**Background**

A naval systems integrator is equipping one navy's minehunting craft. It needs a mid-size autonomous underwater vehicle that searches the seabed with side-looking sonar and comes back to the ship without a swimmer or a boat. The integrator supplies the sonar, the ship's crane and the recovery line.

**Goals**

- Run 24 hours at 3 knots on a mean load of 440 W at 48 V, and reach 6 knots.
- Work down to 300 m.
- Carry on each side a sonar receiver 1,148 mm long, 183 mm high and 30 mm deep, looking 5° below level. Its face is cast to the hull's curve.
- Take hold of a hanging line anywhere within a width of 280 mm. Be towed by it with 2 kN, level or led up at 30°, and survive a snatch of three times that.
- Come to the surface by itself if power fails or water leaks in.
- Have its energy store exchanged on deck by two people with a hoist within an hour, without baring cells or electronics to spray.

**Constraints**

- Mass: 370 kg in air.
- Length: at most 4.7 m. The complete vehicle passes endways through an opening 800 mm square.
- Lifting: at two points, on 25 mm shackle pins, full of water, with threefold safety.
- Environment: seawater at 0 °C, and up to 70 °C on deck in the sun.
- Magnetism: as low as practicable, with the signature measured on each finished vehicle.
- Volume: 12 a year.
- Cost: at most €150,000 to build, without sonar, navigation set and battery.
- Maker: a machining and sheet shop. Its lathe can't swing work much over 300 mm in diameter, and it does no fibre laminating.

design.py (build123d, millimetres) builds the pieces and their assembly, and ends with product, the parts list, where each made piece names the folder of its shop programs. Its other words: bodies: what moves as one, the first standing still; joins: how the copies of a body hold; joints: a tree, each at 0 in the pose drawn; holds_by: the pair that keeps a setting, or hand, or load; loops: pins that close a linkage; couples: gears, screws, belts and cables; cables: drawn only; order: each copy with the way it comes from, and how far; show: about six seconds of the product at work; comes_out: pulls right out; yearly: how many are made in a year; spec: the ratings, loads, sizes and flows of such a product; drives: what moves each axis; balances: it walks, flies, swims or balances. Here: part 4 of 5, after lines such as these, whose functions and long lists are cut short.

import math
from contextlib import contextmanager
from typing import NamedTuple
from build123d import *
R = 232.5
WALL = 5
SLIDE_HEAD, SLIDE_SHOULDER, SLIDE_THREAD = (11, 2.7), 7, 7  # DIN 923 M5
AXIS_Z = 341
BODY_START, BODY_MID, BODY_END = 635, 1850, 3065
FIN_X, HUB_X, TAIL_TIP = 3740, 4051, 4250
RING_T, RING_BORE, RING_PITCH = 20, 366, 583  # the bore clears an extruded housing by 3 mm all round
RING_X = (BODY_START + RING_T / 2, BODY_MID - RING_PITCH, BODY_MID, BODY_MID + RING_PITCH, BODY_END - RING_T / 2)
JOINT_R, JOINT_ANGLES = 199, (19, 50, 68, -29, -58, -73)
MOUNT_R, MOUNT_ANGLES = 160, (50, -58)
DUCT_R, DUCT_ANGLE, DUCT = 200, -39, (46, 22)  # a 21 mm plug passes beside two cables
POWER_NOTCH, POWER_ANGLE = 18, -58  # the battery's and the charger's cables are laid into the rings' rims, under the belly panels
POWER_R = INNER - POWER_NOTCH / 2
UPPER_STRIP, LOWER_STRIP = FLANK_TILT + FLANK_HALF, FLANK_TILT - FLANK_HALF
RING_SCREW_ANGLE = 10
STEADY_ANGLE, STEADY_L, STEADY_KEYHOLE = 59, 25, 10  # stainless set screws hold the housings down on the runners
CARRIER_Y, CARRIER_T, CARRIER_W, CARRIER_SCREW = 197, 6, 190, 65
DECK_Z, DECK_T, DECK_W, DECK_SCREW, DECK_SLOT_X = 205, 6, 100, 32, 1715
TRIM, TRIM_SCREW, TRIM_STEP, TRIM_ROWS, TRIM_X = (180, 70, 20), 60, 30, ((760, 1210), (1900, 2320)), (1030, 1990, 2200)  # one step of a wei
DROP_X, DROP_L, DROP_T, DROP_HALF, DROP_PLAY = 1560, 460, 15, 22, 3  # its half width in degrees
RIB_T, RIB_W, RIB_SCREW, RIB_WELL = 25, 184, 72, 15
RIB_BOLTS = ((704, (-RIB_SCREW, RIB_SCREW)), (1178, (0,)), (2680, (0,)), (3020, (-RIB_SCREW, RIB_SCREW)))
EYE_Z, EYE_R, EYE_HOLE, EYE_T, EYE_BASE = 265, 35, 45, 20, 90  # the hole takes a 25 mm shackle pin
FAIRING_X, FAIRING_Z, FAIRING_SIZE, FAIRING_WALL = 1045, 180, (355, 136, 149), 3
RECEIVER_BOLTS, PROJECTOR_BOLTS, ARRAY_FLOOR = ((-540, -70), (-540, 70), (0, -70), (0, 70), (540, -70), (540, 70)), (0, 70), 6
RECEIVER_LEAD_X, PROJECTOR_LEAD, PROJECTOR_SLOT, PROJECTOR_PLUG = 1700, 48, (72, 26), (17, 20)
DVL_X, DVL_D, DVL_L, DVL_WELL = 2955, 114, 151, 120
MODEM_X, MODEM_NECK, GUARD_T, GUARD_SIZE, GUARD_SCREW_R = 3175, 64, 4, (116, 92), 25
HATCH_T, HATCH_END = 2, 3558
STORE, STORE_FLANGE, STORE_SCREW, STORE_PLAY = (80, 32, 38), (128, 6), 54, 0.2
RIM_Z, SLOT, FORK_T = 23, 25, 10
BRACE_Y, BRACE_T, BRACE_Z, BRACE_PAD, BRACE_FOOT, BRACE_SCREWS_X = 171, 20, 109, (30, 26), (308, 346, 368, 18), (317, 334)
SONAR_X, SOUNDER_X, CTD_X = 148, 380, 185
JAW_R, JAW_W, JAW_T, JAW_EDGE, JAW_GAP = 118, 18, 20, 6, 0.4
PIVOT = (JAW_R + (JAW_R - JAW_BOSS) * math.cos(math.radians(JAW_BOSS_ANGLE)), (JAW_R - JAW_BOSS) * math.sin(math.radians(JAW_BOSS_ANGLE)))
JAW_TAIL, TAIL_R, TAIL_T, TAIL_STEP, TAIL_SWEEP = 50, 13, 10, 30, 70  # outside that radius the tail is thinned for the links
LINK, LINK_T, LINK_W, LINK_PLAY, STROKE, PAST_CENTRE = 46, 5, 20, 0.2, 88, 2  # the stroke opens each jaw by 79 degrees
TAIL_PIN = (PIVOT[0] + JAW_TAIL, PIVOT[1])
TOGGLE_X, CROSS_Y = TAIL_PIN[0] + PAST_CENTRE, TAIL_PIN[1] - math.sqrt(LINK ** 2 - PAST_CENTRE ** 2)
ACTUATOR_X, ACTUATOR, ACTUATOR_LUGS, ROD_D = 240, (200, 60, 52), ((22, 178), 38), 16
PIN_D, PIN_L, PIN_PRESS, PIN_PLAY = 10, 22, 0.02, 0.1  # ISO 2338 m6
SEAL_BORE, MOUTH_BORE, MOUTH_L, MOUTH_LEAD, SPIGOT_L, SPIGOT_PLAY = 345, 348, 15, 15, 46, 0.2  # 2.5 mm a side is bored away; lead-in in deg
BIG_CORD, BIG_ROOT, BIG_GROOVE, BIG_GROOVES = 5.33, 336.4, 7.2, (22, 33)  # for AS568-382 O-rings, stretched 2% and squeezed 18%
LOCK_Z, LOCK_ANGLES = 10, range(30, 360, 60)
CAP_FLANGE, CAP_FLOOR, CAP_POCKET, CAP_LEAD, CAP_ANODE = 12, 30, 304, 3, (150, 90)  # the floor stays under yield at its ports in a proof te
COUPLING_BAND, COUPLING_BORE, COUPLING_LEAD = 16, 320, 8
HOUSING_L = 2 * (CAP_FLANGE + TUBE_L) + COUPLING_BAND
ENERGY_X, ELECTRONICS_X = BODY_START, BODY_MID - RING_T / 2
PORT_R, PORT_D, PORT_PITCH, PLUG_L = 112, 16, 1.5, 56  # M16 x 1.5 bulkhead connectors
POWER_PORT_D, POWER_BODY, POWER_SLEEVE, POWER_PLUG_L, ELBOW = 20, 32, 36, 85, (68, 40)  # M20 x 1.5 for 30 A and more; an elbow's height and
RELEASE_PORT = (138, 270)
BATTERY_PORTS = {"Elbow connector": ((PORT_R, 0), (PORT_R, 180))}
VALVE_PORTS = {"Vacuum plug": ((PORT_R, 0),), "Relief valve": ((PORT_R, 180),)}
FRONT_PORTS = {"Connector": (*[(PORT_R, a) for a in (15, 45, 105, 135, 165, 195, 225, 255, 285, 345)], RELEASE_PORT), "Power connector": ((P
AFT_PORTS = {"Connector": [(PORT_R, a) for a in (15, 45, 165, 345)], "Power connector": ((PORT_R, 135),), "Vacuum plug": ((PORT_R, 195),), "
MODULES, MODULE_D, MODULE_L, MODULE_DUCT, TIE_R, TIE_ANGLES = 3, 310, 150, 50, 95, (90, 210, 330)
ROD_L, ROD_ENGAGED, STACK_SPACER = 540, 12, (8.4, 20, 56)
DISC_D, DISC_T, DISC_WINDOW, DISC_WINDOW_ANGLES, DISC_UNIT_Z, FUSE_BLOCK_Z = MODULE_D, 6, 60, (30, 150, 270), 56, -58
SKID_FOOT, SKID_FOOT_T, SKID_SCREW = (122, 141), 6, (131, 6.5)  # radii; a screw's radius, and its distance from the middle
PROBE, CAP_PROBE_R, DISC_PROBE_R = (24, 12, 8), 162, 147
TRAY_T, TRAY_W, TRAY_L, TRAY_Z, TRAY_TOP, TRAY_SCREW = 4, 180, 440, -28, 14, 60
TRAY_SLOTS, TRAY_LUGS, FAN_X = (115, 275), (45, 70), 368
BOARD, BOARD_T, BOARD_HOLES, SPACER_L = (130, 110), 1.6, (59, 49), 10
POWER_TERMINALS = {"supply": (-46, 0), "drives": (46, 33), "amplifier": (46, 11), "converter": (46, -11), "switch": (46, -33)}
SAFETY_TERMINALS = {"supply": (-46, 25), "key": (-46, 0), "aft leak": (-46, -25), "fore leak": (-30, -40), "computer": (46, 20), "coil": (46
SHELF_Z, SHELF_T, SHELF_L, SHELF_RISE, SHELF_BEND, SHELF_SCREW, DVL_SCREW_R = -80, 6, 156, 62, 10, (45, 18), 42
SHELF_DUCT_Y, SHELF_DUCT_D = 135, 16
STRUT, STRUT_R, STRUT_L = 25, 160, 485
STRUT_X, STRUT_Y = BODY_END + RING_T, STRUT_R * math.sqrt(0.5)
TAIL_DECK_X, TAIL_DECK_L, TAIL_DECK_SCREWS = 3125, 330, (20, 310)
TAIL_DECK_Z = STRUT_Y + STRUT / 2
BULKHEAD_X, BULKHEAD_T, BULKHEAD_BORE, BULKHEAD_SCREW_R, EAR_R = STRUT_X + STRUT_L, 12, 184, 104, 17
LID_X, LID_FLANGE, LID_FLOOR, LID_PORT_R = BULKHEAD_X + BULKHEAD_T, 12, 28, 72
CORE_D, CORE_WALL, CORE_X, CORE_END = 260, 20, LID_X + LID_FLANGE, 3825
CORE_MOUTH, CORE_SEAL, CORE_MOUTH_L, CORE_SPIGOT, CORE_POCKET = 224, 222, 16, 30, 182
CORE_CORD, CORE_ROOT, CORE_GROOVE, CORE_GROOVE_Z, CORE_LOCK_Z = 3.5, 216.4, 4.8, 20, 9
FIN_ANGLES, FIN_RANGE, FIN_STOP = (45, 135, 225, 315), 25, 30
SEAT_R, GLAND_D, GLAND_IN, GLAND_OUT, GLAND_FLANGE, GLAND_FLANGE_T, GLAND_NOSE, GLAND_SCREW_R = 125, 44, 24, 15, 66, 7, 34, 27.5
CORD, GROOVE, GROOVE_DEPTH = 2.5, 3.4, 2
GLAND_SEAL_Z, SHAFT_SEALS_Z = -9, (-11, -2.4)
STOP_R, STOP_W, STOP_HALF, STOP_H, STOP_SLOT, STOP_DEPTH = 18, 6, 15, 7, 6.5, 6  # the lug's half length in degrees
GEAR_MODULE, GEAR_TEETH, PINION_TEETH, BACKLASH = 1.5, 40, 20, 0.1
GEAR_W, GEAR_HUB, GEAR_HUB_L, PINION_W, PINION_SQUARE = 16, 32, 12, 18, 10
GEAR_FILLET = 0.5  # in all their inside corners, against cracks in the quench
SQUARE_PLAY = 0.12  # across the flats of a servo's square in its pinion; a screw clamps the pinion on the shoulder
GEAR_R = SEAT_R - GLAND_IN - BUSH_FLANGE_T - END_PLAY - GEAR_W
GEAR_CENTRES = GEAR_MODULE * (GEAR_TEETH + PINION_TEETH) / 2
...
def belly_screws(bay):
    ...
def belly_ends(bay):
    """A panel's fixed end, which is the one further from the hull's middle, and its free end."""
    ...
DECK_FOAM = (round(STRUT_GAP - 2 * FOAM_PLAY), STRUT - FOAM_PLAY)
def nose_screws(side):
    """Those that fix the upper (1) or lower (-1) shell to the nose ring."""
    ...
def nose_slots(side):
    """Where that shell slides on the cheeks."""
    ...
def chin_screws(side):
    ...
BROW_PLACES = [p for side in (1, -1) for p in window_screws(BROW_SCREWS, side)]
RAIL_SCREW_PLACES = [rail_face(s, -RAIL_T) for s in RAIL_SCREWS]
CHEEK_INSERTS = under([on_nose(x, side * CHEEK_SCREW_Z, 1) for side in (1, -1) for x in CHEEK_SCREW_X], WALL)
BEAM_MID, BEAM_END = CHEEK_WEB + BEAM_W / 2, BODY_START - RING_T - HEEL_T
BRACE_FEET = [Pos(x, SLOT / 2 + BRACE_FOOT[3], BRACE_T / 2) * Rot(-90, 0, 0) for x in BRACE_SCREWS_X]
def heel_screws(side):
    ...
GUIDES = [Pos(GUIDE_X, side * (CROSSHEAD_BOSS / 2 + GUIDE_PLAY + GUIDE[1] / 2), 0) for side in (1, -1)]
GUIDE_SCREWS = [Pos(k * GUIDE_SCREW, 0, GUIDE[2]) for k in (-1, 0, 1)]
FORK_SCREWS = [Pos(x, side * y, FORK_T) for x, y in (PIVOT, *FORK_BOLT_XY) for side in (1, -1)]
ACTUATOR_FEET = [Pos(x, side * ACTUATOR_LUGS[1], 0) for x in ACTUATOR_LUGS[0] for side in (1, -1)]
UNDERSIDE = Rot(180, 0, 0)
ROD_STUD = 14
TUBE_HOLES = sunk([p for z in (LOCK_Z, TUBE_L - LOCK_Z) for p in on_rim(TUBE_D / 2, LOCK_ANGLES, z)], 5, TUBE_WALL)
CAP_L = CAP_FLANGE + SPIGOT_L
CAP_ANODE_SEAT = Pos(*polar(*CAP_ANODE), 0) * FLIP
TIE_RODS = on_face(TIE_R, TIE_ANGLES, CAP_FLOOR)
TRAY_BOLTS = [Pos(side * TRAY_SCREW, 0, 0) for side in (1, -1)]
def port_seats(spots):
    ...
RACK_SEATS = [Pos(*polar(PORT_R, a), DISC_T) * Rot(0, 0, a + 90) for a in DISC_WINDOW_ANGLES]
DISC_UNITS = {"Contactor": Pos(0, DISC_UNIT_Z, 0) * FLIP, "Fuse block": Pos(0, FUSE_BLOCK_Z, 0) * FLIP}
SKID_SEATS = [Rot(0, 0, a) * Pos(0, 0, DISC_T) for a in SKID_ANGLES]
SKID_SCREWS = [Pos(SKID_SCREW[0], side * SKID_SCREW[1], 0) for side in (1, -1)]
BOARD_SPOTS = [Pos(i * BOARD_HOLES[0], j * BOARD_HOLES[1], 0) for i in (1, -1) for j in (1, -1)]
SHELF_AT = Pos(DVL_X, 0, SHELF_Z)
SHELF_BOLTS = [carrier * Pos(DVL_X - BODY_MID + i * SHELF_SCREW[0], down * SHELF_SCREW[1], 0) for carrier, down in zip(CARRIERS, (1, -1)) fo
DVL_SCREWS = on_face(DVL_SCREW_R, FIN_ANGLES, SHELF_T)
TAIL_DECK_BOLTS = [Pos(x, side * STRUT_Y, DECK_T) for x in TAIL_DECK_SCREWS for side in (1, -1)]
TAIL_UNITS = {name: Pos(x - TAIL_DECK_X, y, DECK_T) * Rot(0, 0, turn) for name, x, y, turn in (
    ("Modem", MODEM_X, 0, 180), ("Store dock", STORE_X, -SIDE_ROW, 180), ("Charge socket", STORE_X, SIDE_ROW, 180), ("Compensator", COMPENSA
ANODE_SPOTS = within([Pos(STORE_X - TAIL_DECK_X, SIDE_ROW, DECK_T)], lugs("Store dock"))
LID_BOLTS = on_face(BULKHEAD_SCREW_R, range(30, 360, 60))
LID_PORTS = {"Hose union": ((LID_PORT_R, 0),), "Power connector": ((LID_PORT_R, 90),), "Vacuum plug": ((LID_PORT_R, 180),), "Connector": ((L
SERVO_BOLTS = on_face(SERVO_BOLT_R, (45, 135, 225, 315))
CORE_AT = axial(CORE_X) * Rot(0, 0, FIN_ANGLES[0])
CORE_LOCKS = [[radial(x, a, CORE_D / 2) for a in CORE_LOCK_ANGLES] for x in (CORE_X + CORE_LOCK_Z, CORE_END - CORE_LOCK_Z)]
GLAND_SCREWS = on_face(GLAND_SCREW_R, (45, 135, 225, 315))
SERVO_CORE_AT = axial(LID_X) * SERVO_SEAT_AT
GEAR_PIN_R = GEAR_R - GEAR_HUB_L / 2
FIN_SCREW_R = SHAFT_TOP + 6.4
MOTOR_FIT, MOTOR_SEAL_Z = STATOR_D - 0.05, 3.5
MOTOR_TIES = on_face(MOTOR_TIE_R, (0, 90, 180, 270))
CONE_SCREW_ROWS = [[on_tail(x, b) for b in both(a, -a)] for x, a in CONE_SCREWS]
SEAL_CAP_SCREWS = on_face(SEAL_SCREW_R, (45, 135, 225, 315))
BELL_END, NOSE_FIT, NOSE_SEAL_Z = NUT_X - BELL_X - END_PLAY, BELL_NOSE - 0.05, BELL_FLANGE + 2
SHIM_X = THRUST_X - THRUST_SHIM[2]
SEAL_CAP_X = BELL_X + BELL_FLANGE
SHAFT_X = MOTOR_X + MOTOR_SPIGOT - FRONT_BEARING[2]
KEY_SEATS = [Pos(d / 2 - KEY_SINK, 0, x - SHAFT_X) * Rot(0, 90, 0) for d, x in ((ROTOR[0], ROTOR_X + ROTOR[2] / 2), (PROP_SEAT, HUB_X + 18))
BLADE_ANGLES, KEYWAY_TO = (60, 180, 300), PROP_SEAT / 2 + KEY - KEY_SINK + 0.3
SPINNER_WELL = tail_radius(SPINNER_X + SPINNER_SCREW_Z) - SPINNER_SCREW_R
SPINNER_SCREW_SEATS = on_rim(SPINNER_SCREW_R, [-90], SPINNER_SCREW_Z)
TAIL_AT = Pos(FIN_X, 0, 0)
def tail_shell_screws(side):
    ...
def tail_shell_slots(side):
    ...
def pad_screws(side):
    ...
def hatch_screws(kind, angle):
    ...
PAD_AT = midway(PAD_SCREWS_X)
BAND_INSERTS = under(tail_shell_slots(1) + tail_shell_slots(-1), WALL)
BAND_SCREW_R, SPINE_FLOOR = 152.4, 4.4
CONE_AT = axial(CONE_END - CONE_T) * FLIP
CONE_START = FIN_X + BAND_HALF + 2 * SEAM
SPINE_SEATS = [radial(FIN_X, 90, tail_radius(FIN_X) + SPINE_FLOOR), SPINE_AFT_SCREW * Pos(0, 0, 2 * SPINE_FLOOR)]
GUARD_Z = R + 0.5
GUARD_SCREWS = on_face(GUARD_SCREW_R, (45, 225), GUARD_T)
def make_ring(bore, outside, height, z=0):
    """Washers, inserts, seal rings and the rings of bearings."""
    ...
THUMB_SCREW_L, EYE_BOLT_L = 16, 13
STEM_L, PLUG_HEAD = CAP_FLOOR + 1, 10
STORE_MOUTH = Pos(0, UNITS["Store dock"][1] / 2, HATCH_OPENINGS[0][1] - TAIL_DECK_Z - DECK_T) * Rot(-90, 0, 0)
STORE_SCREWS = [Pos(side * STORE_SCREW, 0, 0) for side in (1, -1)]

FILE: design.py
def make_servo():
    length, width, height = SERVO
    with BuildPart() as case:
        with BuildSketch():
            with Locations((SERVO_AFT - length / 2, 0)):
                RectangleRounded(length, width, 8)
        extrude(amount=height)
        Cylinder(SERVO_PILOT[0] / 2 - 0.02, SERVO_PILOT[1], align=DOWN)
        with Locations((0, 0, height)):
            Cylinder(8.05, 16, align=DOWN, mode=Mode.SUBTRACT)
        with Locations(*[(x, y, height) for x, y in SERVO_FEET]):
            CounterBoreHole(CLEAR[5] / 2, 4.75, height - SERVO_FOOT)
    return case.part


SERVO_TOP = SERVO_SHOULDER + PINION_W - 0.3


def make_servo_output():
    with BuildPart() as output:
        add(spun((0, SERVO[2] - 16), (16, SERVO[2] - 16), (16, SERVO_SHOULDER), (0, SERVO_SHOULDER)))
        with BuildSketch(Plane.XY.offset(SERVO_SHOULDER)):
            RectangleRounded(PINION_SQUARE - SQUARE_PLAY, PINION_SQUARE - SQUARE_PLAY, GEAR_FILLET)
        extrude(amount=SERVO_TOP - SERVO_SHOULDER)
        drill(tapped([Pos(0, 0, SERVO_TOP)], 4, 9))
    return output.part


def make_stator():
    bore, length = STATOR
    return spun((bore + 6, 0), (STATOR_D - 8, 0), (STATOR_D - 8, 8), (MOTOR_FIT, 8), (MOTOR_FIT, length - 8), (STATOR_D - 8, length - 8), (STATOR_D - 8, length),
                (bore + 6, length), (bore + 6, length - 8), (bore, length - 8), (bore, 8), (bore + 6, 8))


def make_rotor():
    with BuildPart() as rotor:
        add(make_ring(*ROTOR))
        Box(ROTOR[0] / 2 + KEY - KEY_SINK + 0.3, KEY, ROTOR[2], align=(Align.MIN, Align.CENTER, Align.MIN), mode=Mode.SUBTRACT)
    return rotor.part


# ================================================================ putting it together
LIFT = Pos(0, 0, AXIS_Z)
AFT, FORE, ABOVE, BELOW, STARBOARD, PORT = (1, 0, 0), (-1, 0, 0), (0, 0, 1), (0, 0, -1), (0, 1, 0), (0, -1, 0)
SIDES = ((Location(), STARBOARD, "starboard"), (UNDERSIDE, PORT, "port"))
STANDARDS = {"Cap": "ISO4762", "Sunk": "ISO10642", "Button": "ISO7380"}
PLACES, SCREWS, JOINS, STEPS, BODIES = {}, {}, [], [[]], {"hull": []}


def own(*way):
    """A direction that is given in each copy's own frame."""
    return lambda place: (place * Pos(*way)).position - place.position


OUT, BACK = own(0, 0, 1), own(0, 0, -1)


def numbers(vector):
    return [round(v, 5) + 0 for v in vector]


def point(place):
    return numbers((LIFT * place).position)


def copies(name, places, body="hull", join=None):
    """Adds copies of a piece to a body, and gives their names."""
    row = PLACES.setdefault(name, [])
    names = [f"{name}-{len(row) + k + 1}" for k in range(len(places))]
    row += places
    BODIES.setdefault(body, []).extend(names)
    JOINS.extend([copy, *join] for copy in names if join)
    return names


def step(names, way, travel, after=None):
    """after: the move that brings them to the start of their way, seen outward."""
    moves = {"path": [numbers(Vector(way) * travel), numbers(after)]} if after else {"from": numbers(way), "travel": travel} if travel else {}
    STEPS[-1].append({"put": names} | moves)


def fit(name, places, travel=0, way=OUT, body="hull", join=None, after=None):
    """Adds copies of a piece, and fits them: each comes so far along its way."""
    names, ways = copies(name, places, body, join), {}
    for copy, place in zip(names, places):
        ways.setdefault(tuple(numbers(way(place) if callable(way) else way)), []).append(copy)
    for direction, together in ways.items():
        step(together, direction, travel, after)
    return names


def screw(kind, m, length, places, body="hull", well=0, after=None):
    name = f"{kind} screw M{m}x{length}"
    SCREWS[name] = f"{STANDARDS[kind]} M{m}x{length}"
    return fit(name, under(places, SUNK) if kind == "Sunk" else places, length + well + 2, body=body, after=after)


def washered(length, seats, well, body="hull"):
    """M6 screws in wells of a plastic piece."""
    fit("Washer M6", seats, well + 2, body=body)
    screw("Cap", 6, length, under(seats, -WASHER[2]), body, well)


def fit_slide_screws(places):
    fit("Skin screw", under(places, WALL), SLIDE_THREAD + WALL + 2)


def fasten_skin(frame, screws, station=0):
    fixed, sliding = (within([frame], on_skin(row)) for row in fixed_and_sliding(screws, station))
    screw("Sunk", 5, 12, fixed)
    fit_slide_screws(sliding)


def fit_anodes(seats):
    fit("Anode", seats, 20)
    screw("Cap", 5, 10, under(seats, -LUG_T), well=12)


def seal(name, places, seat):
    """O-rings are opened over the spigot, or folded into the bore, and spring into their grooves."""
    STEPS[-1].append({"put": copies(name, places, join=(seat, "press")), "in_place": "opened"})  # only their own spring holds them


def mount(name, place, travel, m=5, length=10, way=OUT):
    """A bought unit, screwed down by its lugs."""
    unit = fit(name, [place], travel, way)
    screw("Cap", m, length, within([place], lugs(name, LUG_T)))
    return unit[0]


@contextmanager
def bench(name, way, travel):
    """What is fitted within is built aside, and then goes in as one."""
    STEPS.append([])
    yield
    steps = STEPS.pop()
    STEPS[-1].append({"group": name, "steps": steps})
    step(["@" + name], way, travel)


def at(frame, holes):
    return [frame * h.at for h in holes]


def placed(name, piece):
    return [LIFT * place * piece for place in PLACES[name]]


FRONT_PLUG, FRONT_STEM = ELECTRONICS_X - PLUG_L, ELECTRONICS_X + STEM_L
POWER_MORE = POWER_PLUG_L - PLUG_L
AFT_PLUG, AFT_STEM = ELECTRONICS_X + HOUSING_L + PLUG_L, ELECTRONICS_X + HOUSING_L - STEM_L
RINGS = [axial(x - RING_T / 2) for x in RING_X]
TOP_DECK_AT, KEEL_AT = Pos(BODY_START, 0, DECK_Z), Pos(BODY_MID, 0, -DECK_Z) * UNDERSIDE
NOSE_RING_AT, TAIL_RING_AT = axial(BODY_START - RING_T), axial(BODY_END)
ABOUT = Rot(0, 0, 180)
RELEASE_AT = KEEL_AT * RELEASE_SEAT


def fit_stringers(*places):
    stringers = fit("Stringer", places, 30)
    screw("Sunk", 6, 20, within(places, STRINGER_RING_SCREWS))
    return stringers


def build_frame():
    for carrier in CARRIERS:
        fit("Array carrier", [carrier], 40 * (carrier is CARRIERS[1]))
        if carrier is CARRIERS[0]:
            fit("Frame ring", RINGS, 40, BACK(carrier))
        screw("Sunk", 6, 20, within([carrier], CARRIER_RING_SCREWS))
    for k, turn in enumerate((Location(), ABOUT)):
        for name, (length, stations) in FLANK_FOAMS.items():
            fit(name, [Pos(x + length / 2, 0, 0) * turn for x in stations], 60, BACK(CARRIERS[k]), join=(f"Array carrier-{k + 1}", "glue"))
    stringers = [radial(BODY_MID, LOWER_STRIP, 0) * ABOUT, radial(BODY_MID, 180 - LOWER_STRIP, 0)]
    fit_stringers(*stringers)
    fit("Runner", within(stringers, [radial(x, 90 + RING_SCREW_ANGLE, 0) for x in RUNNER_X]), 50, BACK)
    screw("Sunk", 6, 25, within(stringers, STRINGER_RUNNER_SCREWS))
    with bench("top deck", ABOVE, 60):
        deck, = fit("Top deck", [TOP_DECK_AT])
        for name, span in RIDGE_FOAMS.items():
            fit(name, [midway(span)], 30, BELOW, join=(deck, "glue"))
    screw("Cap", 6, 20, within([TOP_DECK_AT], DECK_SCREWS))
    with bench("keel", BELOW, 50):
        fit("Keel rail", [KEEL_AT])
        weights = [Pos(x, 0, -DECK_Z) * UNDERSIDE for x in TRIM_X]
        fit("Trim weight", weights, 20, ABOVE)
        screw("Cap", 6, 16, under(within(weights, TRIM_SCREWS), -DECK_T))
        fit_anodes(within([KEEL_AT], KEEL_ANODE_SEATS))
        step(copies("Weight release", [RELEASE_AT]) + copies("Release link", [RELEASE_AT], "drop weight"), ABOVE, 20)
        screw("Cap", 5, 10, within([RELEASE_AT], lugs("Weight release", LUG_T)))
    screw("Cap", 6, 20, within([KEEL_AT], KEEL_SCREWS))


def housing_ends(x):
    return axial(x), axial(x + HOUSING_L) * FLIP


def fit_ports(cap, ports):
    for fitting, spots in ports.items():
        fit(fitting, within([cap], port_seats(spots)), STEM_L + 2)


def fit_cap(name, cap, ports):
    copy, = fit(name, [cap])
    seal("Housing O-ring", [cap * Pos(0, 0, CAP_FLANGE + z + BIG_GROOVE / 2) for z in BIG_GROOVES], copy)
    fit_ports(cap, ports)
    fit_anodes([cap * CAP_ANODE_SEAT])
    return copy


def fit_disc(disc, travel=0):
    copy, = fit("Centring disc", [disc], travel)
    skids = within([disc], SKID_SEATS)
    feet = under(within(skids, SKID_SCREWS), -SKID_FOOT_T)
    fit("Skid", skids, 20)
    fit("Washer M5", feet, 20)
    screw("Cap", 5, 12, under(feet, -SMALL_WASHER[2]), well=12)
    return copy


def fit_leak_probe(face, r, seat):
    fit("Leak probe", [face * Pos(0, -r, 0)], 10, join=(seat, "glue"))


STACK_Z = CAP_FLOOR + STACK_SPACER[2]


def battery_stack(cap):
    """All modules and their switch come out on one cap, with every lead in place."""
    rods, face = within([cap], TIE_RODS), cap * Pos(0, 0, STACK_Z + MODULES * MODULE_L + DISC_T)
    fit_leak_probe(cap * Pos(0, 0, CAP_L), CAP_PROBE_R, fit_cap("Battery cap", cap, BATTERY_PORTS))
    fit("Tie rod", under(rods, ROD_ENGAGED - ROD_L), ROD_ENGAGED + 2)
    fit("Stack spacer", rods, ROD_L)
    for k in range(MODULES):
        fit("Battery module", [cap * Pos(0, 0, STACK_Z + k * MODULE_L)], ROD_L)
    disc = fit_disc(face * Pos(0, 0, -DISC_T), 40)
    fit("Locknut M8", within([face], on_face(TIE_R, TIE_ANGLES)), 25)
    switch = face * Pos(0, DISC_UNIT_Z, 0)
    feet = within([switch], lugs("Battery switch", LUG_T))
    fit("Battery switch", [switch], 20)
    fit("Washer M5", feet, 5)  # they keep the screws' tips off the module
    screw("Cap", 5, 10, under(feet, -SMALL_WASHER[2]))
    fit_leak_probe(face, DISC_PROBE_R, disc)


def tray_at(cap):
    return cap * Plane((0, TRAY_Z - TRAY_T, CAP_FLOOR), x_dir=(0, 0, 1), z_dir=(0, 1, 0)).location


def board_at(cap):
    return tray_at(cap) * Pos(TRAY_SLOTS[0], 0, TRAY_T + SPACER_L)


def electronics_tray(cap, copy, rack, disc_units, board, upper, *lower):
    tray, disc = tray_at(cap), cap * Pos(0, 0, CAP_FLOOR + TRAY_L)
    fit_leak_probe(cap * Pos(0, 0, CAP_L), CAP_PROBE_R, copy)
    fit("Tray", [tray], 40, own(1, 0, 0))
    screw("Cap", 6, 16, within([cap], under(TRAY_BOLTS, -CAP_FLOOR - TRAY_T)), well=CAP_L, after=(0, 0, R))
    with bench(f"{rack.lower()} disc", OUT(disc), 60):
        fit_disc(disc)
        for name, seat in (*[(rack, seat) for seat in RACK_SEATS], *disc_units.items()):
            mount(name, disc * seat, 20)
    screw("Cap", 6, 10, within([disc], turned(under(TRAY_BOLTS, TRAY_T))), after=(0, 0, R))
    for unit, x in zip(lower, TRAY_SLOTS):
        mount(unit, tray * Pos(x, 0, 0) * UNDERSIDE, 20, 4, 8)
    mount(upper, tray * Pos(TRAY_SLOTS[1], 0, TRAY_T), 20, 4, 8)
    mount("Fan", tray * Pos(FAN_X, 0, TRAY_T), 20, 4, 8)
    spots = within([board_at(cap)], BOARD_SPOTS)
    fit("Spacer", under(spots, SPACER_L), 6)
    fit(board, [board_at(cap)], 20)
    screw("Button", 3, 6, under(spots, -BOARD_T))


def join_tubes(x):
    """Two tubes on their coupling; gives the screws that are left for the front and the aft cap."""
    middle = axial(x + HOUSING_L / 2)
    tubes = [axial(x + CAP_FLANGE), axial(x + HOUSING_L - CAP_FLANGE) * FLIP]
    coupling, = fit("Coupling", [middle])
    seal("Housing O-ring", [middle * Pos(0, 0, side * (COUPLING_BAND / 2 + z + BIG_GROOVE / 2)) for side in (-1, 1) for z in BIG_GROOVES], coupling)
    fit("Housing tube", tubes, SPIGOT_L + 2, BACK)
    screw("Sunk", 5, 12, [p for tube in tubes for p in at(tube, TUBE_HOLES[len(LOCK_ANGLES):])])
    return [p for tube in tubes for p in at(tube, TUBE_HOLES[:len(LOCK_ANGLES)])]


def latch_at(cap, angle, rise=0):
    return cap * Rot(0, 0, angle) * Pos(MOUNT_R, 0, -rise) * UNDERSIDE


def fit_eyes():
    eyes = [Pos(x, EYE_T / 2, EYE_Z) * Rot(90, 0, 0) for x in (BODY_START, BODY_END)]
    fit("Lifting eye", eyes, 60, ABOVE)
    screw("Cap", 10, 90, within(eyes, [EYE_BOLT]))


def build_electronics_housing():
    front, aft = housing_ends(ELECTRONICS_X)
    with bench("electronics housing", FORE, AFT_PLUG + POWER_MORE - BODY_START + 10):
        locks = join_tubes(ELECTRONICS_X)
        with bench("sonar tray", FORE, HOUSING_L / 2 + 40):
            cap = fit_cap("Electronics front cap", front, FRONT_PORTS)
            electronics_tray(front, cap, "Rack plug", {}, "Power board", "Sonar processor", "Transmit amplifier", "Converter")
        with bench("control tray", AFT, HOUSING_L / 2 + 40):
            cap = fit_cap("Electronics aft cap", aft, AFT_PORTS)
            electronics_tray(aft, cap, "Rack socket", DISC_UNITS, "Safety board", "Computer", "Motor driver", "Network switch")
        screw("Sunk", 5, 12, locks)
    for a in both(*MOUNT_ANGLES):
        latch, outward = latch_at(front, a), (0, *polar(120, a))
        fit("Latch", [latch], 20, after=outward)
        screw("Cap", 8, 20, within([latch], LATCH_SCREWS), after=outward)


def fit_nose_ring():
    fit("Nose ring", [NOSE_RING_AT], 40, FORE)
    screw("Cap", 8, 35, within([NOSE_RING_AT], turned(on_face(JOINT_R, both(*[a for a in JOINT_ANGLES if a != MOUNT_ANGLES[1]])))))


def build_energy_housing():
    """To change the battery: take off the upper nose shell (10 screws) and pull three plugs; undo the lower shell's 4 ring screws and the 4 heel bolts, and
    lift the nose off whole; pull both elbows, undo 2 latch screws and slacken 2 steady screws through the top skin. The housing then slides out by its
    eye bolts, sealed, and is slung from them; skins and lifting eyes stay on."""
    front, aft = housing_ends(ENERGY_X)
    latches = [latch_at(front, a, RING_T) for a in both(MOUNT_ANGLES[1])]
    with bench("energy housing", FORE, HOUSING_L + PLUG_L + 30):
        locks = join_tubes(ENERGY_X)
        with bench("battery stack", FORE, HOUSING_L):
            battery_stack(front)
        with bench("valve cap", AFT, CAP_L + 10):
            fit_cap("Valve cap", aft, VALVE_PORTS)
        screw("Sunk", 5, 12, locks)
        fit("Eye bolt", [latch_at(cap, a) * Rot(0, 0, 90) for cap in (front, aft) for a in both(MOUNT_ANGLES[0])], EYE_BOLT_L + 2)
        fit("Latch spacer", under(latches, RING_T), 20)
        fit("Latch", latches, 20)
        screw("Cap", 8, 40, within(latches, LATCH_SCREWS[:1]))
    screw("Cap", 8, 40, within(latches, LATCH_SCREWS[1:]))
    fit("Steady screw", within(RINGS[1::2], STEADY_SEATS), STEADY_L + STEADY_WELL + 2)


def fit_navigation():
    with bench("navigation unit", ABOVE, 2 * R + 20):
        shelf, = fit("Navigation shelf", [SHELF_AT])
        fit("Grommet", [SHELF_AT * Pos(0, SHELF_DUCT_Y, 0)], SHELF_T + 6, join=(shelf, "snap"))
        fit("Doppler log", [SHELF_AT], 20, BELOW)
        screw("Sunk", 6, 16, within([SHELF_AT], DVL_SCREWS))
        mount("Inertial unit", SHELF_AT * Pos(0, 0, SHELF_T), 20)
    screw("Cap", 6, 12, under(SHELF_BOLTS, -CARRIER_T))


LOWER_FORK_AT, UPPER_FORK_AT = Pos(0, 0, -SLOT / 2 - FORK_T), Pos(0, 0, SLOT / 2)
JAW_AT, ACTUATOR_AT = Pos(*PIVOT, 0), Pos(ACTUATOR_X, 0, 0)
BRACES = [Pos(0, y + BRACE_T / 2, 0) * Rot(90, 0, 0) for y in (BRACE_Y, -BRACE_Y)]
NOSE_UNITS = {"Obstacle sonar": UPPER_FORK_AT * Pos(SONAR_X, 0, FORK_T),
              "Echosounder": LOWER_FORK_AT * Pos(SOUNDER_X, 0, 0) * UNDERSIDE, "CTD probe": LOWER_FORK_AT * Pos(CTD_X, 0, 0) * UNDERSIDE}
TOGGLE_PINS = {name: [Pos(x, way[1] * y, 0) for x, y in ((TOGGLE_X, CROSS_Y), TAIL_PIN)] for _, way, name in SIDES}
HEEL_AT = axial(BEAM_END)


def fit_guides(face):
    guides = within([face], GUIDES)
    fit("Crosshead guide", guides, 20)
    screw("Sunk", 5, 12, within(guides, GUIDE_SCREWS))


def build_pincers():
    """The bail tows with 2 kN, level or led up at 30 degrees, and bears a snatch of three times that, also on one jaw."""
    step(copies("Pincer actuator", [ACTUATOR_AT]) + copies("Pincer rod", [axial(ACTUATOR_X)], "crosshead"), ABOVE, 0)
    fit("Crosshead", [Pos(TOGGLE_X, 0, 0)], ROD_STUD + 2, FORE, "crosshead")
    for side, way, name in reversed(SIDES):
        jaw, pins, rise = side * JAW_AT, TOGGLE_PINS[name], TAIL_T / 2 + LINK_PLAY
        link = pins[0] * Rot(0, 0, way[1] * math.degrees(math.acos(-PAST_CENTRE / LINK)))
        with bench(f"{name} link", BELOW, 30):
            lower, = fit("Toggle link", under([link], rise + LINK_T), body=f"{name} link")
            dowels = fit("Link pin", under(pins, PIN_L / 2), 25, body=f"{name} link", join=(lower, "press"))
        with bench(f"{name} jaw", ABOVE, 30):
            copy, = fit("Jaw", [jaw], body=f"{name} jaw")
            fit("Jaw bush", [jaw * turn * Pos(0, 0, JAW_T / 2) for turn in (Location(), FLIP)], 12, body=f"{name} jaw", join=(copy, "press"))
        upper, = fit("Toggle link", under([link], -rise), 20, body=f"{name} link")
        JOINS.extend([upper, dowel, "press"] for dowel in dowels)

def build_nose():
    with bench("nose module", FORE, 100):
        fit("Lower fork plate", [LOWER_FORK_AT])
        fit_guides(LOWER_FORK_AT * Pos(0, 0, FORK_T))
        beams = fit("Nose beam", [side for side, *_ in SIDES], 20, ABOVE)
        with bench("pincers", ABOVE, 40):
            build_pincers()
        screw("Cap", 5, 12, within([ACTUATOR_AT], under(ACTUATOR_FEET, SLOT / 2 - LUG_T)))
        fit("Jaw post", [side * JAW_AT * Pos(0, 0, -SLOT / 2) for side, *_ in SIDES], SLOT + 2, ABOVE)
        with bench("upper fork", ABOVE, 30):
            fit("Upper fork plate", [UPPER_FORK_AT])
            fit_guides(UPPER_FORK_AT * UNDERSIDE)
        screw("Sunk", 8, 45, within([UPPER_FORK_AT], FORK_SCREWS))
        braces = fit("Nose brace", BRACES, 20, ABOVE)
        screw("Cap", 8, 35, within(BRACES, BRACE_FEET))
        for _, way, name in SIDES:
            fit(f"{name.title()} heel", [HEEL_AT], 20)
            screw("Sunk", 10, 40, within([HEEL_AT], heel_screws(way[1])))
        for name, place in NOSE_UNITS.items():
            mount(name, place, 20, length=12)
    screw("Cap", 10, 35, within([HEEL_AT], turned(HEEL_BOLTS)))
    for (side, way, name), beam, brace, turn in zip(SIDES, beams, braces, (Location(), ABOUT)):
        with bench(f"{name} cheek", way, 40):
            cheek, = fit("Cheek", [side])
            fit("Insert M5", within([side], CHEEK_INSERTS), 10, join=(cheek, "press"))  # all inserts are knurled, and melted in
        fit("Side rail", [side], 40, way)
        screw("Sunk", 6, 30, within([side], RAIL_SCREW_PLACES))
        foam, = fit("Nose foam", [midway(NOSE_FOAM_X) * turn], 60, ABOVE, join=(brace, "glue"))
        fit("Brow foam", [midway(BROW_FOAM_X) * turn], 60, ABOVE, join=(foam, "glue"))
        fit("Chin foam", [midway(CHIN_FOAM_X) * turn], 60, BELOW, join=(beam, "glue"))


FINS = {f"fin {k + 1}": a for k, a in enumerate(FIN_ANGLES)}
LID_AT, BULKHEAD_AT, MOTOR_BULKHEAD_AT, BELL_AT = axial(LID_X), axial(BULKHEAD_X), axial(CORE_END), axial(BELL_X)
PROP_TURN = Rot(0, 0, BLADE_START - BLADE_ANGLES[0])
UPPER_DECK_AT, LOWER_DECK_AT = Pos(TAIL_DECK_X, 0, TAIL_DECK_Z), Pos(TAIL_DECK_X, 0, -TAIL_DECK_Z) * UNDERSIDE


def servo_at(angle):
    return radial(FIN_X - GEAR_CENTRES, angle, SERVO_CORE / 2)


def build_fin_core():
    fit("Core tube", [CORE_AT])
    for fin, a in FINS.items():
        seat = radial(FIN_X, a, SEAT_R)
        with bench(f"{fin} gland", OUT(seat), GLAND_IN + STOP_H + 20):
            gland, = fit("Fin gland", [seat])
            seal("Gland O-ring", [seat * Pos(0, 0, GLAND_SEAL_Z + GROOVE / 2)], gland)
            seal("Shaft O-ring", [seat * Pos(0, 0, z + GROOVE / 2) for z in SHAFT_SEALS_Z], gland)
            fit("Bush", [seat * Pos(0, 0, GLAND_OUT), seat * Pos(0, 0, -GLAND_IN) * FLIP], 12, join=(gland, "press"))
        screw("Cap", 5, 16, within([seat], under(GLAND_SCREWS, -GLAND_FLANGE_T)))
    with bench("fin band", AFT, 140):
        band, = fit("Fin band", [TAIL_AT])
        fit("Insert M5", BAND_INSERTS, 10, join=(band, "press"))  # flush, for the screws' shoulders
    washered(35, [radial(FIN_X, 270, BAND_SCREW_R)], 12)
    for fin, a in FINS.items():
        gear = radial(FIN_X, a, GEAR_R)
        fit("Fin gear", [gear], 20, BACK, fin, after=(140, 0, 0))
        shaft, = fit("Fin shaft", [radial(FIN_X, a, SHAFT_FOOT)], 100, body=fin)
        fit("Gear pin", [radial(FIN_X - GEAR_HUB / 2, a, GEAR_PIN_R, 90)], GEAR_HUB + 2, body=fin, join=(shaft, "press"))
    with bench("servo pack", FORE, FIN_X - CORE_X + 10):
        lid, = fit("Core lid", [LID_AT])
        seal("Core O-ring", [LID_AT * Pos(0, 0, LID_FLANGE + CORE_GROOVE_Z + CORE_GROOVE / 2)], lid)
        fit_ports(LID_AT, LID_PORTS)
        fit_anodes([LID_AT * FLIP])
        with bench("servo core", AFT, 40):
            fit("Servo core", [SERVO_CORE_AT])
            for fin, a in FINS.items():
                servo, body = servo_at(a), f"{fin} servo"
                output = servo * Rot(0, 0, 180 / PINION_TEETH)
                step(copies("Fin servo", [servo]) + copies("Servo output", [output], body), OUT(servo), 20)
                screw("Cap", 5, 20, [servo * Pos(*foot, SERVO_FOOT) for foot in SERVO_FEET], well=SERVO[2] - SERVO_FOOT)
                fit("Pinion", [output * Pos(0, 0, SERVO_SHOULDER)], PINION_W + 2, body=body)
                fit("Wide washer M4", [output * Pos(0, 0, SERVO_SHOULDER + PINION_W)], 5, body=body)
                screw("Cap", 4, 10, [output * Pos(0, 0, SERVO_SHOULDER + PINION_W + 1)], body)
        screw("Cap", 8, 25, within([SERVO_CORE_AT], under(SERVO_BOLTS, -SERVO_FLANGE_T)))
    screw("Sunk", 5, 25, CORE_LOCKS[0])


def fit_bearing(name, x, way, travel):
    step(copies(f"{name} inner", [axial(x)], "propeller") + copies(f"{name} outer", [axial(x)]), way, travel)


def build_motor():
    shaft, cap = axial(SHAFT_X) * PROP_TURN, axial(SEAL_CAP_X)
    keys = within([shaft], KEY_SEATS)
    bulkhead, = fit("Motor bulkhead", [MOTOR_BULKHEAD_AT])
    seal("Core O-ring", [axial(CORE_END - CORE_GROOVE_Z - CORE_GROOVE / 2)], bulkhead)
    seal("Motor O-ring", [axial(MOTOR_X + MOTOR_SEAL_Z + GROOVE / 2)], bulkhead)
    with bench("stator", AFT, 20):
        tube, = fit("Motor tube", [axial(MOTOR_X)])
        fit("Motor stator", [axial(STATOR_X)], MOTOR_L, join=(tube, "glue"))
    with bench("rotor", AFT, MOTOR_L + 10):
        copy, = fit("Propeller shaft", [shaft], body="propeller")
        fit("Key", keys[:1], 10, body="propeller")
        fit("Motor rotor", [axial(ROTOR_X) * PROP_TURN], 100, FORE, "propeller", (copy, "glue"))
        fit_bearing("Front bearing", SHAFT_X, FORE, 20)
    with bench("end bell", AFT, SHAFT_END - BELL_X + 20):
        bell, = fit("End bell", [BELL_AT])
        seal("Motor O-ring", [axial(BELL_X - MOTOR_SEAL_Z - GROOVE / 2)], bell)
        seal("Cap O-ring", [axial(BELL_X + NOSE_SEAL_Z + GROOVE / 2)], bell)
    screw("Cap", 6, 130, within([BELL_AT], under(MOTOR_TIES, -BELL_FLANGE)))
    fit("Bearing shim", [axial(SHIM_X)], SHAFT_END - SHIM_X + 10)
    for k in range(2):
        fit_bearing("Thrust bearing", THRUST_X + k * THRUST_BEARING[2], AFT, SHAFT_END - THRUST_X + 10)
    JOINS.extend([ring, copy, "press"] for ring in BODIES["propeller"] if "inner" in ring)
    fit("Bearing nut", [axial(NUT_X)], SHAFT_END - NUT_X + 10, body="propeller")
    # Both halves of the face seal grip by their rubber, and the seat is pushed into its cap before that goes on
    step(copies("Seal bellows", [axial(SEAL_SEAT_X)], "propeller", (copy, "press")) + copies("Seal seat", [axial(SEAL_SEAT_X)], join=("Seal cap-1", "press")), AFT, 130)
    fit("Seal cap", [cap], SHAFT_END - SEAL_CAP_X + 10)
    screw("Cap", 5, 20, within([cap], under(SEAL_CAP_SCREWS, -SEAL_CAP_FLANGE)))
    return keys[1]


def build_tail():
    struts = [Pos(STRUT_X, *polar(STRUT_R, a)) * (UNDERSIDE if sin(a) < 0 else Location()) for a in FIN_ANGLES]
    with bench("tail module", AFT, 100):
        fit("Tail ring", [TAIL_RING_AT])
        fit("Strut", struts, 20, AFT)
        screw("Cap", 10, 40, within([TAIL_RING_AT], turned(STRUT_ENDS)))
        fit("Tail bulkhead", [BULKHEAD_AT], 20)
        screw("Cap", 10, 30, within([BULKHEAD_AT], under(STRUT_ENDS, -BULKHEAD_T)))
        with bench("tail drive", AFT, POWER_PLUG_L + 10):
            build_fin_core()
            with bench("propeller drive", AFT, CORE_SPIGOT + 10):
                key = build_motor()
            screw("Sunk", 5, 25, CORE_LOCKS[1])
        screw("Cap", 8, 25, within([BULKHEAD_AT], turned(LID_BOLTS)))
    screw("Cap", 8, 35, within([TAIL_RING_AT], JOINT_BOLTS))
    for name, deck in (("upper deck", UPPER_DECK_AT), ("lower deck", LOWER_DECK_AT)):
        with bench(name, OUT(deck), 40):
            copy, = fit("Tail deck", [deck])
            fit("Deck foam", [deck * Pos(sum(TAIL_FOAM_X) / 2 - TAIL_DECK_X, 0, -DECK_FOAM[1] / 2)], 20, BACK, join=(copy, "glue"))
    screw("Cap", 6, 20, within([UPPER_DECK_AT, LOWER_DECK_AT], TAIL_DECK_BOLTS))
    return key


def fit_payload():
    for name, place in DECK_UNITS.items():
        mount(name, TOP_DECK_AT * place, 20)
    # The upper hatches open on the charge socket and the data store
    for name, deck, spot in (("Modem", UPPER_DECK_AT, "Modem"), ("Store dock", UPPER_DECK_AT, "Store dock"), ("Charge socket", UPPER_DECK_AT, "Charge socket"),
                             ("Compensator", LOWER_DECK_AT, "Compensator"), ("Pinger", LOWER_DECK_AT, "Store dock")):
        mount(name, deck * TAIL_UNITS[spot], 20)
    fit_anodes(within([LOWER_DECK_AT], ANODE_SPOTS))
    for carrier, turn in zip(CARRIERS, (ABOUT, Location())):
        for name, x, bolts in (("Receiver", RECEIVER_MID, RECEIVER_BOLTS), ("Projector", PROJECTOR_MID, [(0, v) for v in PROJECTOR_BOLTS])):
            array = carrier * Pos(x - BODY_MID, 0, CARRIER_T) * turn
            fit(name, [array], 40)
            screw("Cap", 6, 12, [array * Pos(*b, ARRAY_FLOOR) for b in bolts], well=24)


def fit_foam():
    for turn, a, stringer in zip((Location(), ABOUT), both((FOAM_LOW + FOAM_DECK) / 2), ("Stringer-3", "Stringer-4")):
        for name, span in SHOULDER_FOAMS.items():
            fit(name, [midway(span) * turn], 80, (0, *polar(1, a)), join=(stringer, "glue"))
    for name, span in BACK_FOAMS.items():
        fit(name, [midway(span)], 160, join=("Stringer-3", "glue"))
    fit_stringers(radial(BODY_MID, UPPER_STRIP, 0), radial(BODY_MID, 180 - UPPER_STRIP, 0) * ABOUT)
    for (side, way, _), strut in zip(SIDES, ("Strut-4", "Strut-3")):
        fit("Tail foam", [midway(TAIL_FOAM_X) * side], 220, way, join=(strut, "glue"))
    fit("Crown foam", [midway(CROWN_FOAM_X)], 60, join=("Tail deck-1", "glue"))


def fit_skins():
    middle = Pos(BODY_MID, 0, 0)
    for k, (carrier, name) in enumerate(zip(CARRIERS, ("Starboard skin", "Port skin"))):
        with bench(name.lower(), OUT(carrier), 60):
            skin, = fit(name, [middle])
            ribs = [carrier * Pos(x - BODY_MID - RIB_T / 2, 0, CARRIER_T) * Plane.YZ.location for x, _ in RIB_BOLTS]
            fit("Skin rib", ribs, 30, BACK(carrier), join=(skin, "glue"))
            fit("Skin foam", [midway(SKIN_FOAM_X) * Rot(FLANKS[k], 0, 0)], 30, BACK(carrier), join=(skin, "glue"))
        fit("Rib screw", [carrier * Pos(x - BODY_MID, v, CARRIER_T) for x, row in RIB_BOLTS for v in row], 40)
        fasten_skin(middle, [(x, both(a)[k]) for x, a in STRIP_SCREWS])
    with bench("top skin", ABOVE, 160):
        skin, = fit("Top skin", [middle])
        fit("Dorsal fairing", [Pos(FAIRING_X, 0, 0)], 30, join=(skin, "glue"))
        fit("Bay foam", [midway(BAY_FOAM_X)], 140, BELOW, join=(skin, "glue"))
    fasten_skin(middle, TOP_SCREWS)
    panels = [Pos(x, 0, 0) for x in BELLY_MIDS]
    for name, place in zip(("Fore", "Weight", "Mid", "Aft"), panels):
        if name in BELLY_FOAM_X:
            with bench(f"{name.lower()} belly panel", BELOW, 100):
                panel, = fit(f"{name} belly panel", [place])
                fit("Belly foam", [Pos(BELLY_FOAM_X[name] + BELLY_FOAM_L / 2, 0, 0) * turn for turn in (Location(), ABOUT)], 100, ABOVE, join=(panel, "glue"))
        else:
            fit(f"{name} belly panel", [place], 100, BELOW)
    for bay, panel in enumerate(panels):
        fasten_skin(panel, belly_screws(bay), belly_ends(bay)[0])
    fit("Drop weight", [Pos(DROP_X, 0, 0)], 40, BELOW, "drop weight")
    screw("Sunk", 8, 30, [Pos(DROP_X, 0, 0) * DROP_SCREW], "drop weight")
    frames = ({"Brow frame": BROW_PLACES}, {"Starboard chin frame": chin_screws(1), "Port chin frame": chin_screws(-1)})
    for side, name, pane, backing in zip((1, -1), ("Upper nose shell", "Lower nose shell"), ("Upper window", "Chin window"), frames):
        with bench(name.lower(), (0, 0, side), 290):
            shell, = fit(name, [Location()])
            for frame, places in backing.items():
                with bench(frame.lower(), (0, 0, -side), 240):
                    copy, = fit(frame, [Location()])
                    fit("Insert M5", under(places, WALL + INSERT_SUNK), 10, join=(copy, "press"))
                screw("Sunk", 5, 12, places)
            fit(pane, [Location()], 200, (0, 0, side), join=(shell, "glue"))
        screw("Sunk", 5, 12, nose_screws(side))
        fit_slide_screws(nose_slots(side))
    for (_, way, name), turn in zip(SIDES, (Location(), ABOUT)):
        hatches = [(kind, both(a)[way == PORT]) for kind, a in (("upper", FIN_ANGLES[0]), ("lower", -FIN_ANGLES[0]))]
        with bench(f"{name} tail shell", way, 240):
            shell, = fit(f"{name.title()} tail shell", [TAIL_AT])
            with bench(f"{name} shell pad", (0, -way[1], 0), 200):
                pad, = fit("Shell pad", [PAD_AT * turn])
                fit("Insert M5", under(pad_screws(way[1]), WALL + INSERT_SUNK), 10, join=(pad, "press"))
            screw("Sunk", 5, 12, pad_screws(way[1]))
            for kind, a in hatches:
                fit("Insert M4", under(hatch_screws(kind, a), INSERT_SUNK), 6, join=(shell, "press"))
        screw("Sunk", 5, 12, tail_shell_screws(way[1]))
        fit_slide_screws(tail_shell_slots(way[1]))
        if way == PORT:
            mouth = PLACES["Store dock"][0] * STORE_MOUTH
            fit("Data store", [mouth], 160)
            fit("Thumb screw", within([mouth], under(STORE_SCREWS, -STORE_FLANGE[1])), 100)
        for kind, a in hatches:
            fit(f"{kind.title()} hatch", [radial(FIN_X, a, 0)], 20)
            screw("Button", 4, 8, under(hatch_screws(kind, a), -HATCH_T))
    fit("Tail cone", [CONE_AT], SHAFT_END - CONE_START + 10, AFT)
    screw("Button", 5, 12, CONE_SCREW_ROWS[0] + CONE_SCREW_ROWS[1])
    fit("Spine", [TAIL_AT], 80)
    washered(50, SPINE_SEATS[:1], 36)
    screw("Cap", 5, 20, SPINE_SEATS[1:], well=30)
    guard = Pos(MODEM_X, 0, GUARD_Z)
    with bench("guard", ABOVE, 60):
        plate, = fit("Guard plate", [guard])
        fit("Inner hoop", [guard], 10, join=(plate, "weld"))
        fit("Outer hoop", [guard * Rot(0, 0, 90)], 10, join=(plate, "weld"))
    screw("Cap", 4, 10, within([guard], GUARD_SCREWS))


def fit_fins_and_propeller(key):
    for k, (fin, a) in enumerate(FINS.items()):
        root = radial(FIN_X, a, 0)
        fit("Drive pin", [radial(FIN_X - DRIVE_PIN_L / 2, a, DRIVE_PIN_R, 90)], DRIVE_PIN_L + 2, body=fin, join=(f"Fin shaft-{k + 1}", "press"))
        with bench(fin, OUT(root), SHAFT_TOP - FIN_ROOT_TE[1] + 10):
            copy, = fit("Fin", [root], body=fin)
            fit("Tip cap", [root * Pos(0, 0, FIN_TIP_R)], 10, body=fin, join=(copy, "glue"))
        washered(20, [root * Pos(0, 0, FIN_SCREW_R)], FIN_TIP_R - FIN_SCREW_R + TIP_CAP_T, fin)
    fit("Key", [key], 10, body="propeller")
    blades = [BLADE_START - BLADE_ANGLES[0] + a for a in BLADE_ANGLES]
    with bench("propeller", AFT, SHAFT_END - HUB_X + 10):
        hub, = fit("Propeller hub", [axial(HUB_X) * PROP_TURN], body="propeller")
        fit("Blade", [radial(BLADE_X, a, 0) for a in blades], 45, body="propeller", join=(hub, "glue"))
        fit("Blade pin", [radial(HUB_X + (HUB_L - BLADE_PIN_L) / 2, a, BLADE_PIN_R, 90) for a in blades], HUB_L, body="propeller", join=(hub, "press"))
    for name, x in (("Washer M16", SPINNER_X), ("Locknut M16", SPINNER_X + 3), ("Spinner", SPINNER_X)):
        fit(name, [axial(x)], SHAFT_END - SPINNER_X + 5, body="propeller")
    fit("Spinner screw", within([axial(SPINNER_X)], SPINNER_SCREW_SEATS), math.ceil(SPINNER_SCREW_L + SPINNER_WELL) + 2, body="propeller")


build_frame()
fit_navigation()
build_electronics_housing()
propeller_key = build_tail()
fit_nose_ring()
fit_eyes()
build_energy_housing()
build_nose()
fit_payload()
fit_foam()
fit_skins()
fit_fins_and_propeller(propeller_key)


# ================================================================ cables
BEND = 3.3  # diameters
LID_PLUG, LID_STEM = LID_X - PLUG_L, LID_X + STEM_L
DROP_Y = 126  # where leads pass the trays' edges


def cable(d, *corners, finish="black rubber"):
    """Straight runs between the corners, joined by round bends."""
    points = [c.position if isinstance(c, Location) else Vector(c) for c in corners]
    ways = [(b - a).normalized() for a, b in zip(points, points[1:])]
    through = [(points[0], ways[0])]
    for corner, before, after in zip(points[1:], ways, ways[1:]):
        half = before.get_angle(after) / 2
        reach, inward = BEND * d * tan(half), (after - before).normalized() * BEND * d * (1 / cos(half) - 1)
        through += [(corner - before * reach, before), *[(corner + inward, (before + after).normalized())] * (half > 20), (corner + after * reach, after)]
    through.append((points[-1], ways[-1]))
    return {"d": d, "finish": finish, "through": [["hull", point(Pos(p)), numbers(way)] for p, way in through]}


def run(y, z, *stations):
    return [(x, y, z) for x in stations]


def at_port(angle, *stations, r=PORT_R):
    return run(*polar(r, angle), *stations)


def gland(name, lead):
    """Where a unit's cable leaves it, and a corner that far ahead."""
    length, *_, spot = UNITS[name]
    return [PLACES[name][0] * Pos(length / 2 + (UNIT_PLUG[1] if name in PLUGGED else NUB) + ahead, *spot) for ahead in (0, lead)]


def terminal(board, name, rise):
    spot = (POWER_TERMINALS if board == "Power board" else SAFETY_TERMINALS)[name]
    return [PLACES[board][0] * Pos(*spot, BOARD_T + z) for z in (0, rise)]


def unit_face(name, along, across, height):
    """A point on a tray's unit; across and height are parts of its half width and its height."""
    _, width, tall, *_ = UNITS[name]
    return (PLACES[name][0] * Pos(along, across * width / 2, height * tall)).position


def to_side(name, along, side, z):
    """From the height z round the tray's edge, and into a unit's starboard (1) or port (-1) side."""
    x, _, level = unit_face(name, along, 0, 0.5)
    return [(x, side * DROP_Y, z), (x, side * DROP_Y, level), (x, side * UNITS[name][1] / 2, level)]


def from_side(name, along, side):
    return to_side(name, along, side, 0)[:0:-1]


def to_lid(name, along, y, z):
    """From the height z straight into the face that looks away from the tray."""
    x, _, level = unit_face(name, along, 0, 1)
    return [(x, y, z), (x, y, level)]


def to_nose(angle, lane):
    """It comes in over the runner before it turns to its port."""
    return [*at_port(angle, FRONT_PLUG, 1760), *at_port(lane, 1735, r=160), *at_port(lane, 1690, 585, r=DUCT_R)]


def wet_cables():
    drop, elbow = DECK_SLOT_X - 15, ENERGY_X - ELBOW[0]
    middle, lower = (both(DUCT_ANGLE + a) for a in (1.5, -1.5))  # two lanes through each row of ducts
    charge, battery = both(POWER_ANGLE)
    routes = [
        (16, (elbow, -PORT_R, -ELBOW[1]), *at_port(battery, elbow - 14, 1698, r=POWER_R), *at_port(75, 1698, FRONT_PLUG - POWER_MORE)),
        (12, (elbow, PORT_R, -ELBOW[1]), *at_port(charge, elbow - 6, 2960, r=POWER_R), *run(73, -110, 3050, 3110), *gland("Charge socket", 154)[::-1]),
        (6, *gland("Antenna unit", drop - 1196), (drop, 21, 150), *at_port(45, drop, FRONT_PLUG)),
        (6, *gland("Strobe", 36), *run(-21, 220, 1420, drop), (drop, -21, 150), *at_port(135, drop, FRONT_PLUG)),
        (5, *gland("Key switch", DECK_SLOT_X - 1511), (DECK_SLOT_X, 9, 160), *at_port(105, DECK_SLOT_X, FRONT_PLUG)),
        (5, *gland("Weight release", 54), *at_port(RELEASE_PORT[1], 1750, FRONT_PLUG, r=RELEASE_PORT[0])),
        (7, *gland("CTD probe", SOUNDER_X - CTD_X - (UNITS["Echosounder"][0] + UNITS["CTD probe"][0]) / 2 - UNIT_PLUG[1])),
        (7, *to_nose(285, lower[0]), (545, 100, -140), *gland("Echosounder", 45)[::-1]),
        (7, *to_nose(225, middle[1]), (560, -20, -30), (540, -20, 49.5), *gland("Obstacle sonar", 240)[::-1]),
        (7, *to_nose(255, lower[1]), (530, -20, -110), *run(0, (ACTUATOR[2] - SLOT) / 2, 514, ACTUATOR_X + ACTUATOR[0] + UNIT_PLUG[1])),
        (14, *at_port(45, AFT_PLUG + POWER_MORE, 2946), *at_port(90, 3050, LID_PLUG - POWER_MORE, r=LID_PORT_R)),
        (8, *at_port(195, AFT_PLUG, 3056), *at_port(270, 3056, LID_PLUG, r=LID_PORT_R)),
        (6, *at_port(135, AFT_PLUG, 3008), *gland("Modem", 60)[::-1]),
        (6, *at_port(165, AFT_PLUG, 2980), *gland("Store dock", 184)[::-1]),
        (7, *at_port(15, AFT_PLUG, DVL_X), (DVL_X, UNITS["Inertial unit"][1] / 2, PORT_R * sin(15))),
        (7, *[(DVL_X, y, z) for y, z in ((UNITS["Inertial unit"][1] / 2, -20), (SHELF_DUCT_Y, -20), (SHELF_DUCT_Y, -125), (DVL_D / 2, -125))]),
    ]
    for carrier, v, projector, receiver in zip(CARRIERS, (-PROJECTOR_LEAD, PROJECTOR_LEAD), both(15), both(-15)):
        routes.append((5, *[carrier * Pos(x - BODY_MID, v, -CARRIER_T) for x in (PROJECTOR_MID + PROJECTOR_PLUG[0] / 2, 1670)], *at_port(projector, 1740, FRONT_PLUG)))
        routes.append((10, carrier * Pos(RECEIVER_LEAD_X - BODY_MID, 0, CARRIER_T), *at_port(receiver, RECEIVER_LEAD_X, FRONT_PLUG)))
    hose = cable(8, *gland("Compensator", 44), (3528, LID_PORT_R, -125), *run(LID_PORT_R, 0, 3528, LID_X - 2 * PLUG_HEAD), finish="amber plastic")
    return [*[cable(*route) for route in routes], hose]

def battery_cables():
    """All but two run in the modules' duct, and turn up behind the disc into the switch."""
    stem, stack = ENERGY_X + STEM_L, ENERGY_X + STACK_Z
    end, tip = stack + MODULES * MODULE_L, ENERGY_X + CAP_L + PROBE[2]
    length, width, *_ = UNITS["Battery switch"]

    def to_switch(y, z, behind):
        return [(end + DISC_T + behind, y, z), (end + DISC_T + behind, y, DISC_UNIT_Z - width / 2)]

    return [cable(*route, finish="orange rubber") for route in (
        (12, *at_port(180, stem, stem + 40), (stem + 40, 0, -10), *to_switch(0, -10, 30)),
        (8, *at_port(0, stem, stem + 34), (stem + 34, 14, 0), *to_switch(14, 0, 28)),
        *[(7, (stack + k * MODULE_L + 70, -math.sqrt((MODULE_DUCT / 2) ** 2 - z ** 2), z), (stack + k * MODULE_L + 100, -15, z), *to_switch(-15, z, behind))
          for k, (z, behind) in enumerate(((6, 18), (-6, 42)))],
        (7, *run(*polar(PORT_R, DISC_WINDOW_ANGLES[0]), end, end + 34), (end + 34, length / 2, DISC_UNIT_Z)),
        (3, *run(10, -CAP_PROBE_R, tip, tip + 11), (tip + 11, 12, -14), *to_switch(12, -14, 44)),
        (3, *run(0, -DISC_PROBE_R, end + DISC_T + PROBE[2], end + DISC_T + 48), to_switch(0, 0, 48)[1]))]
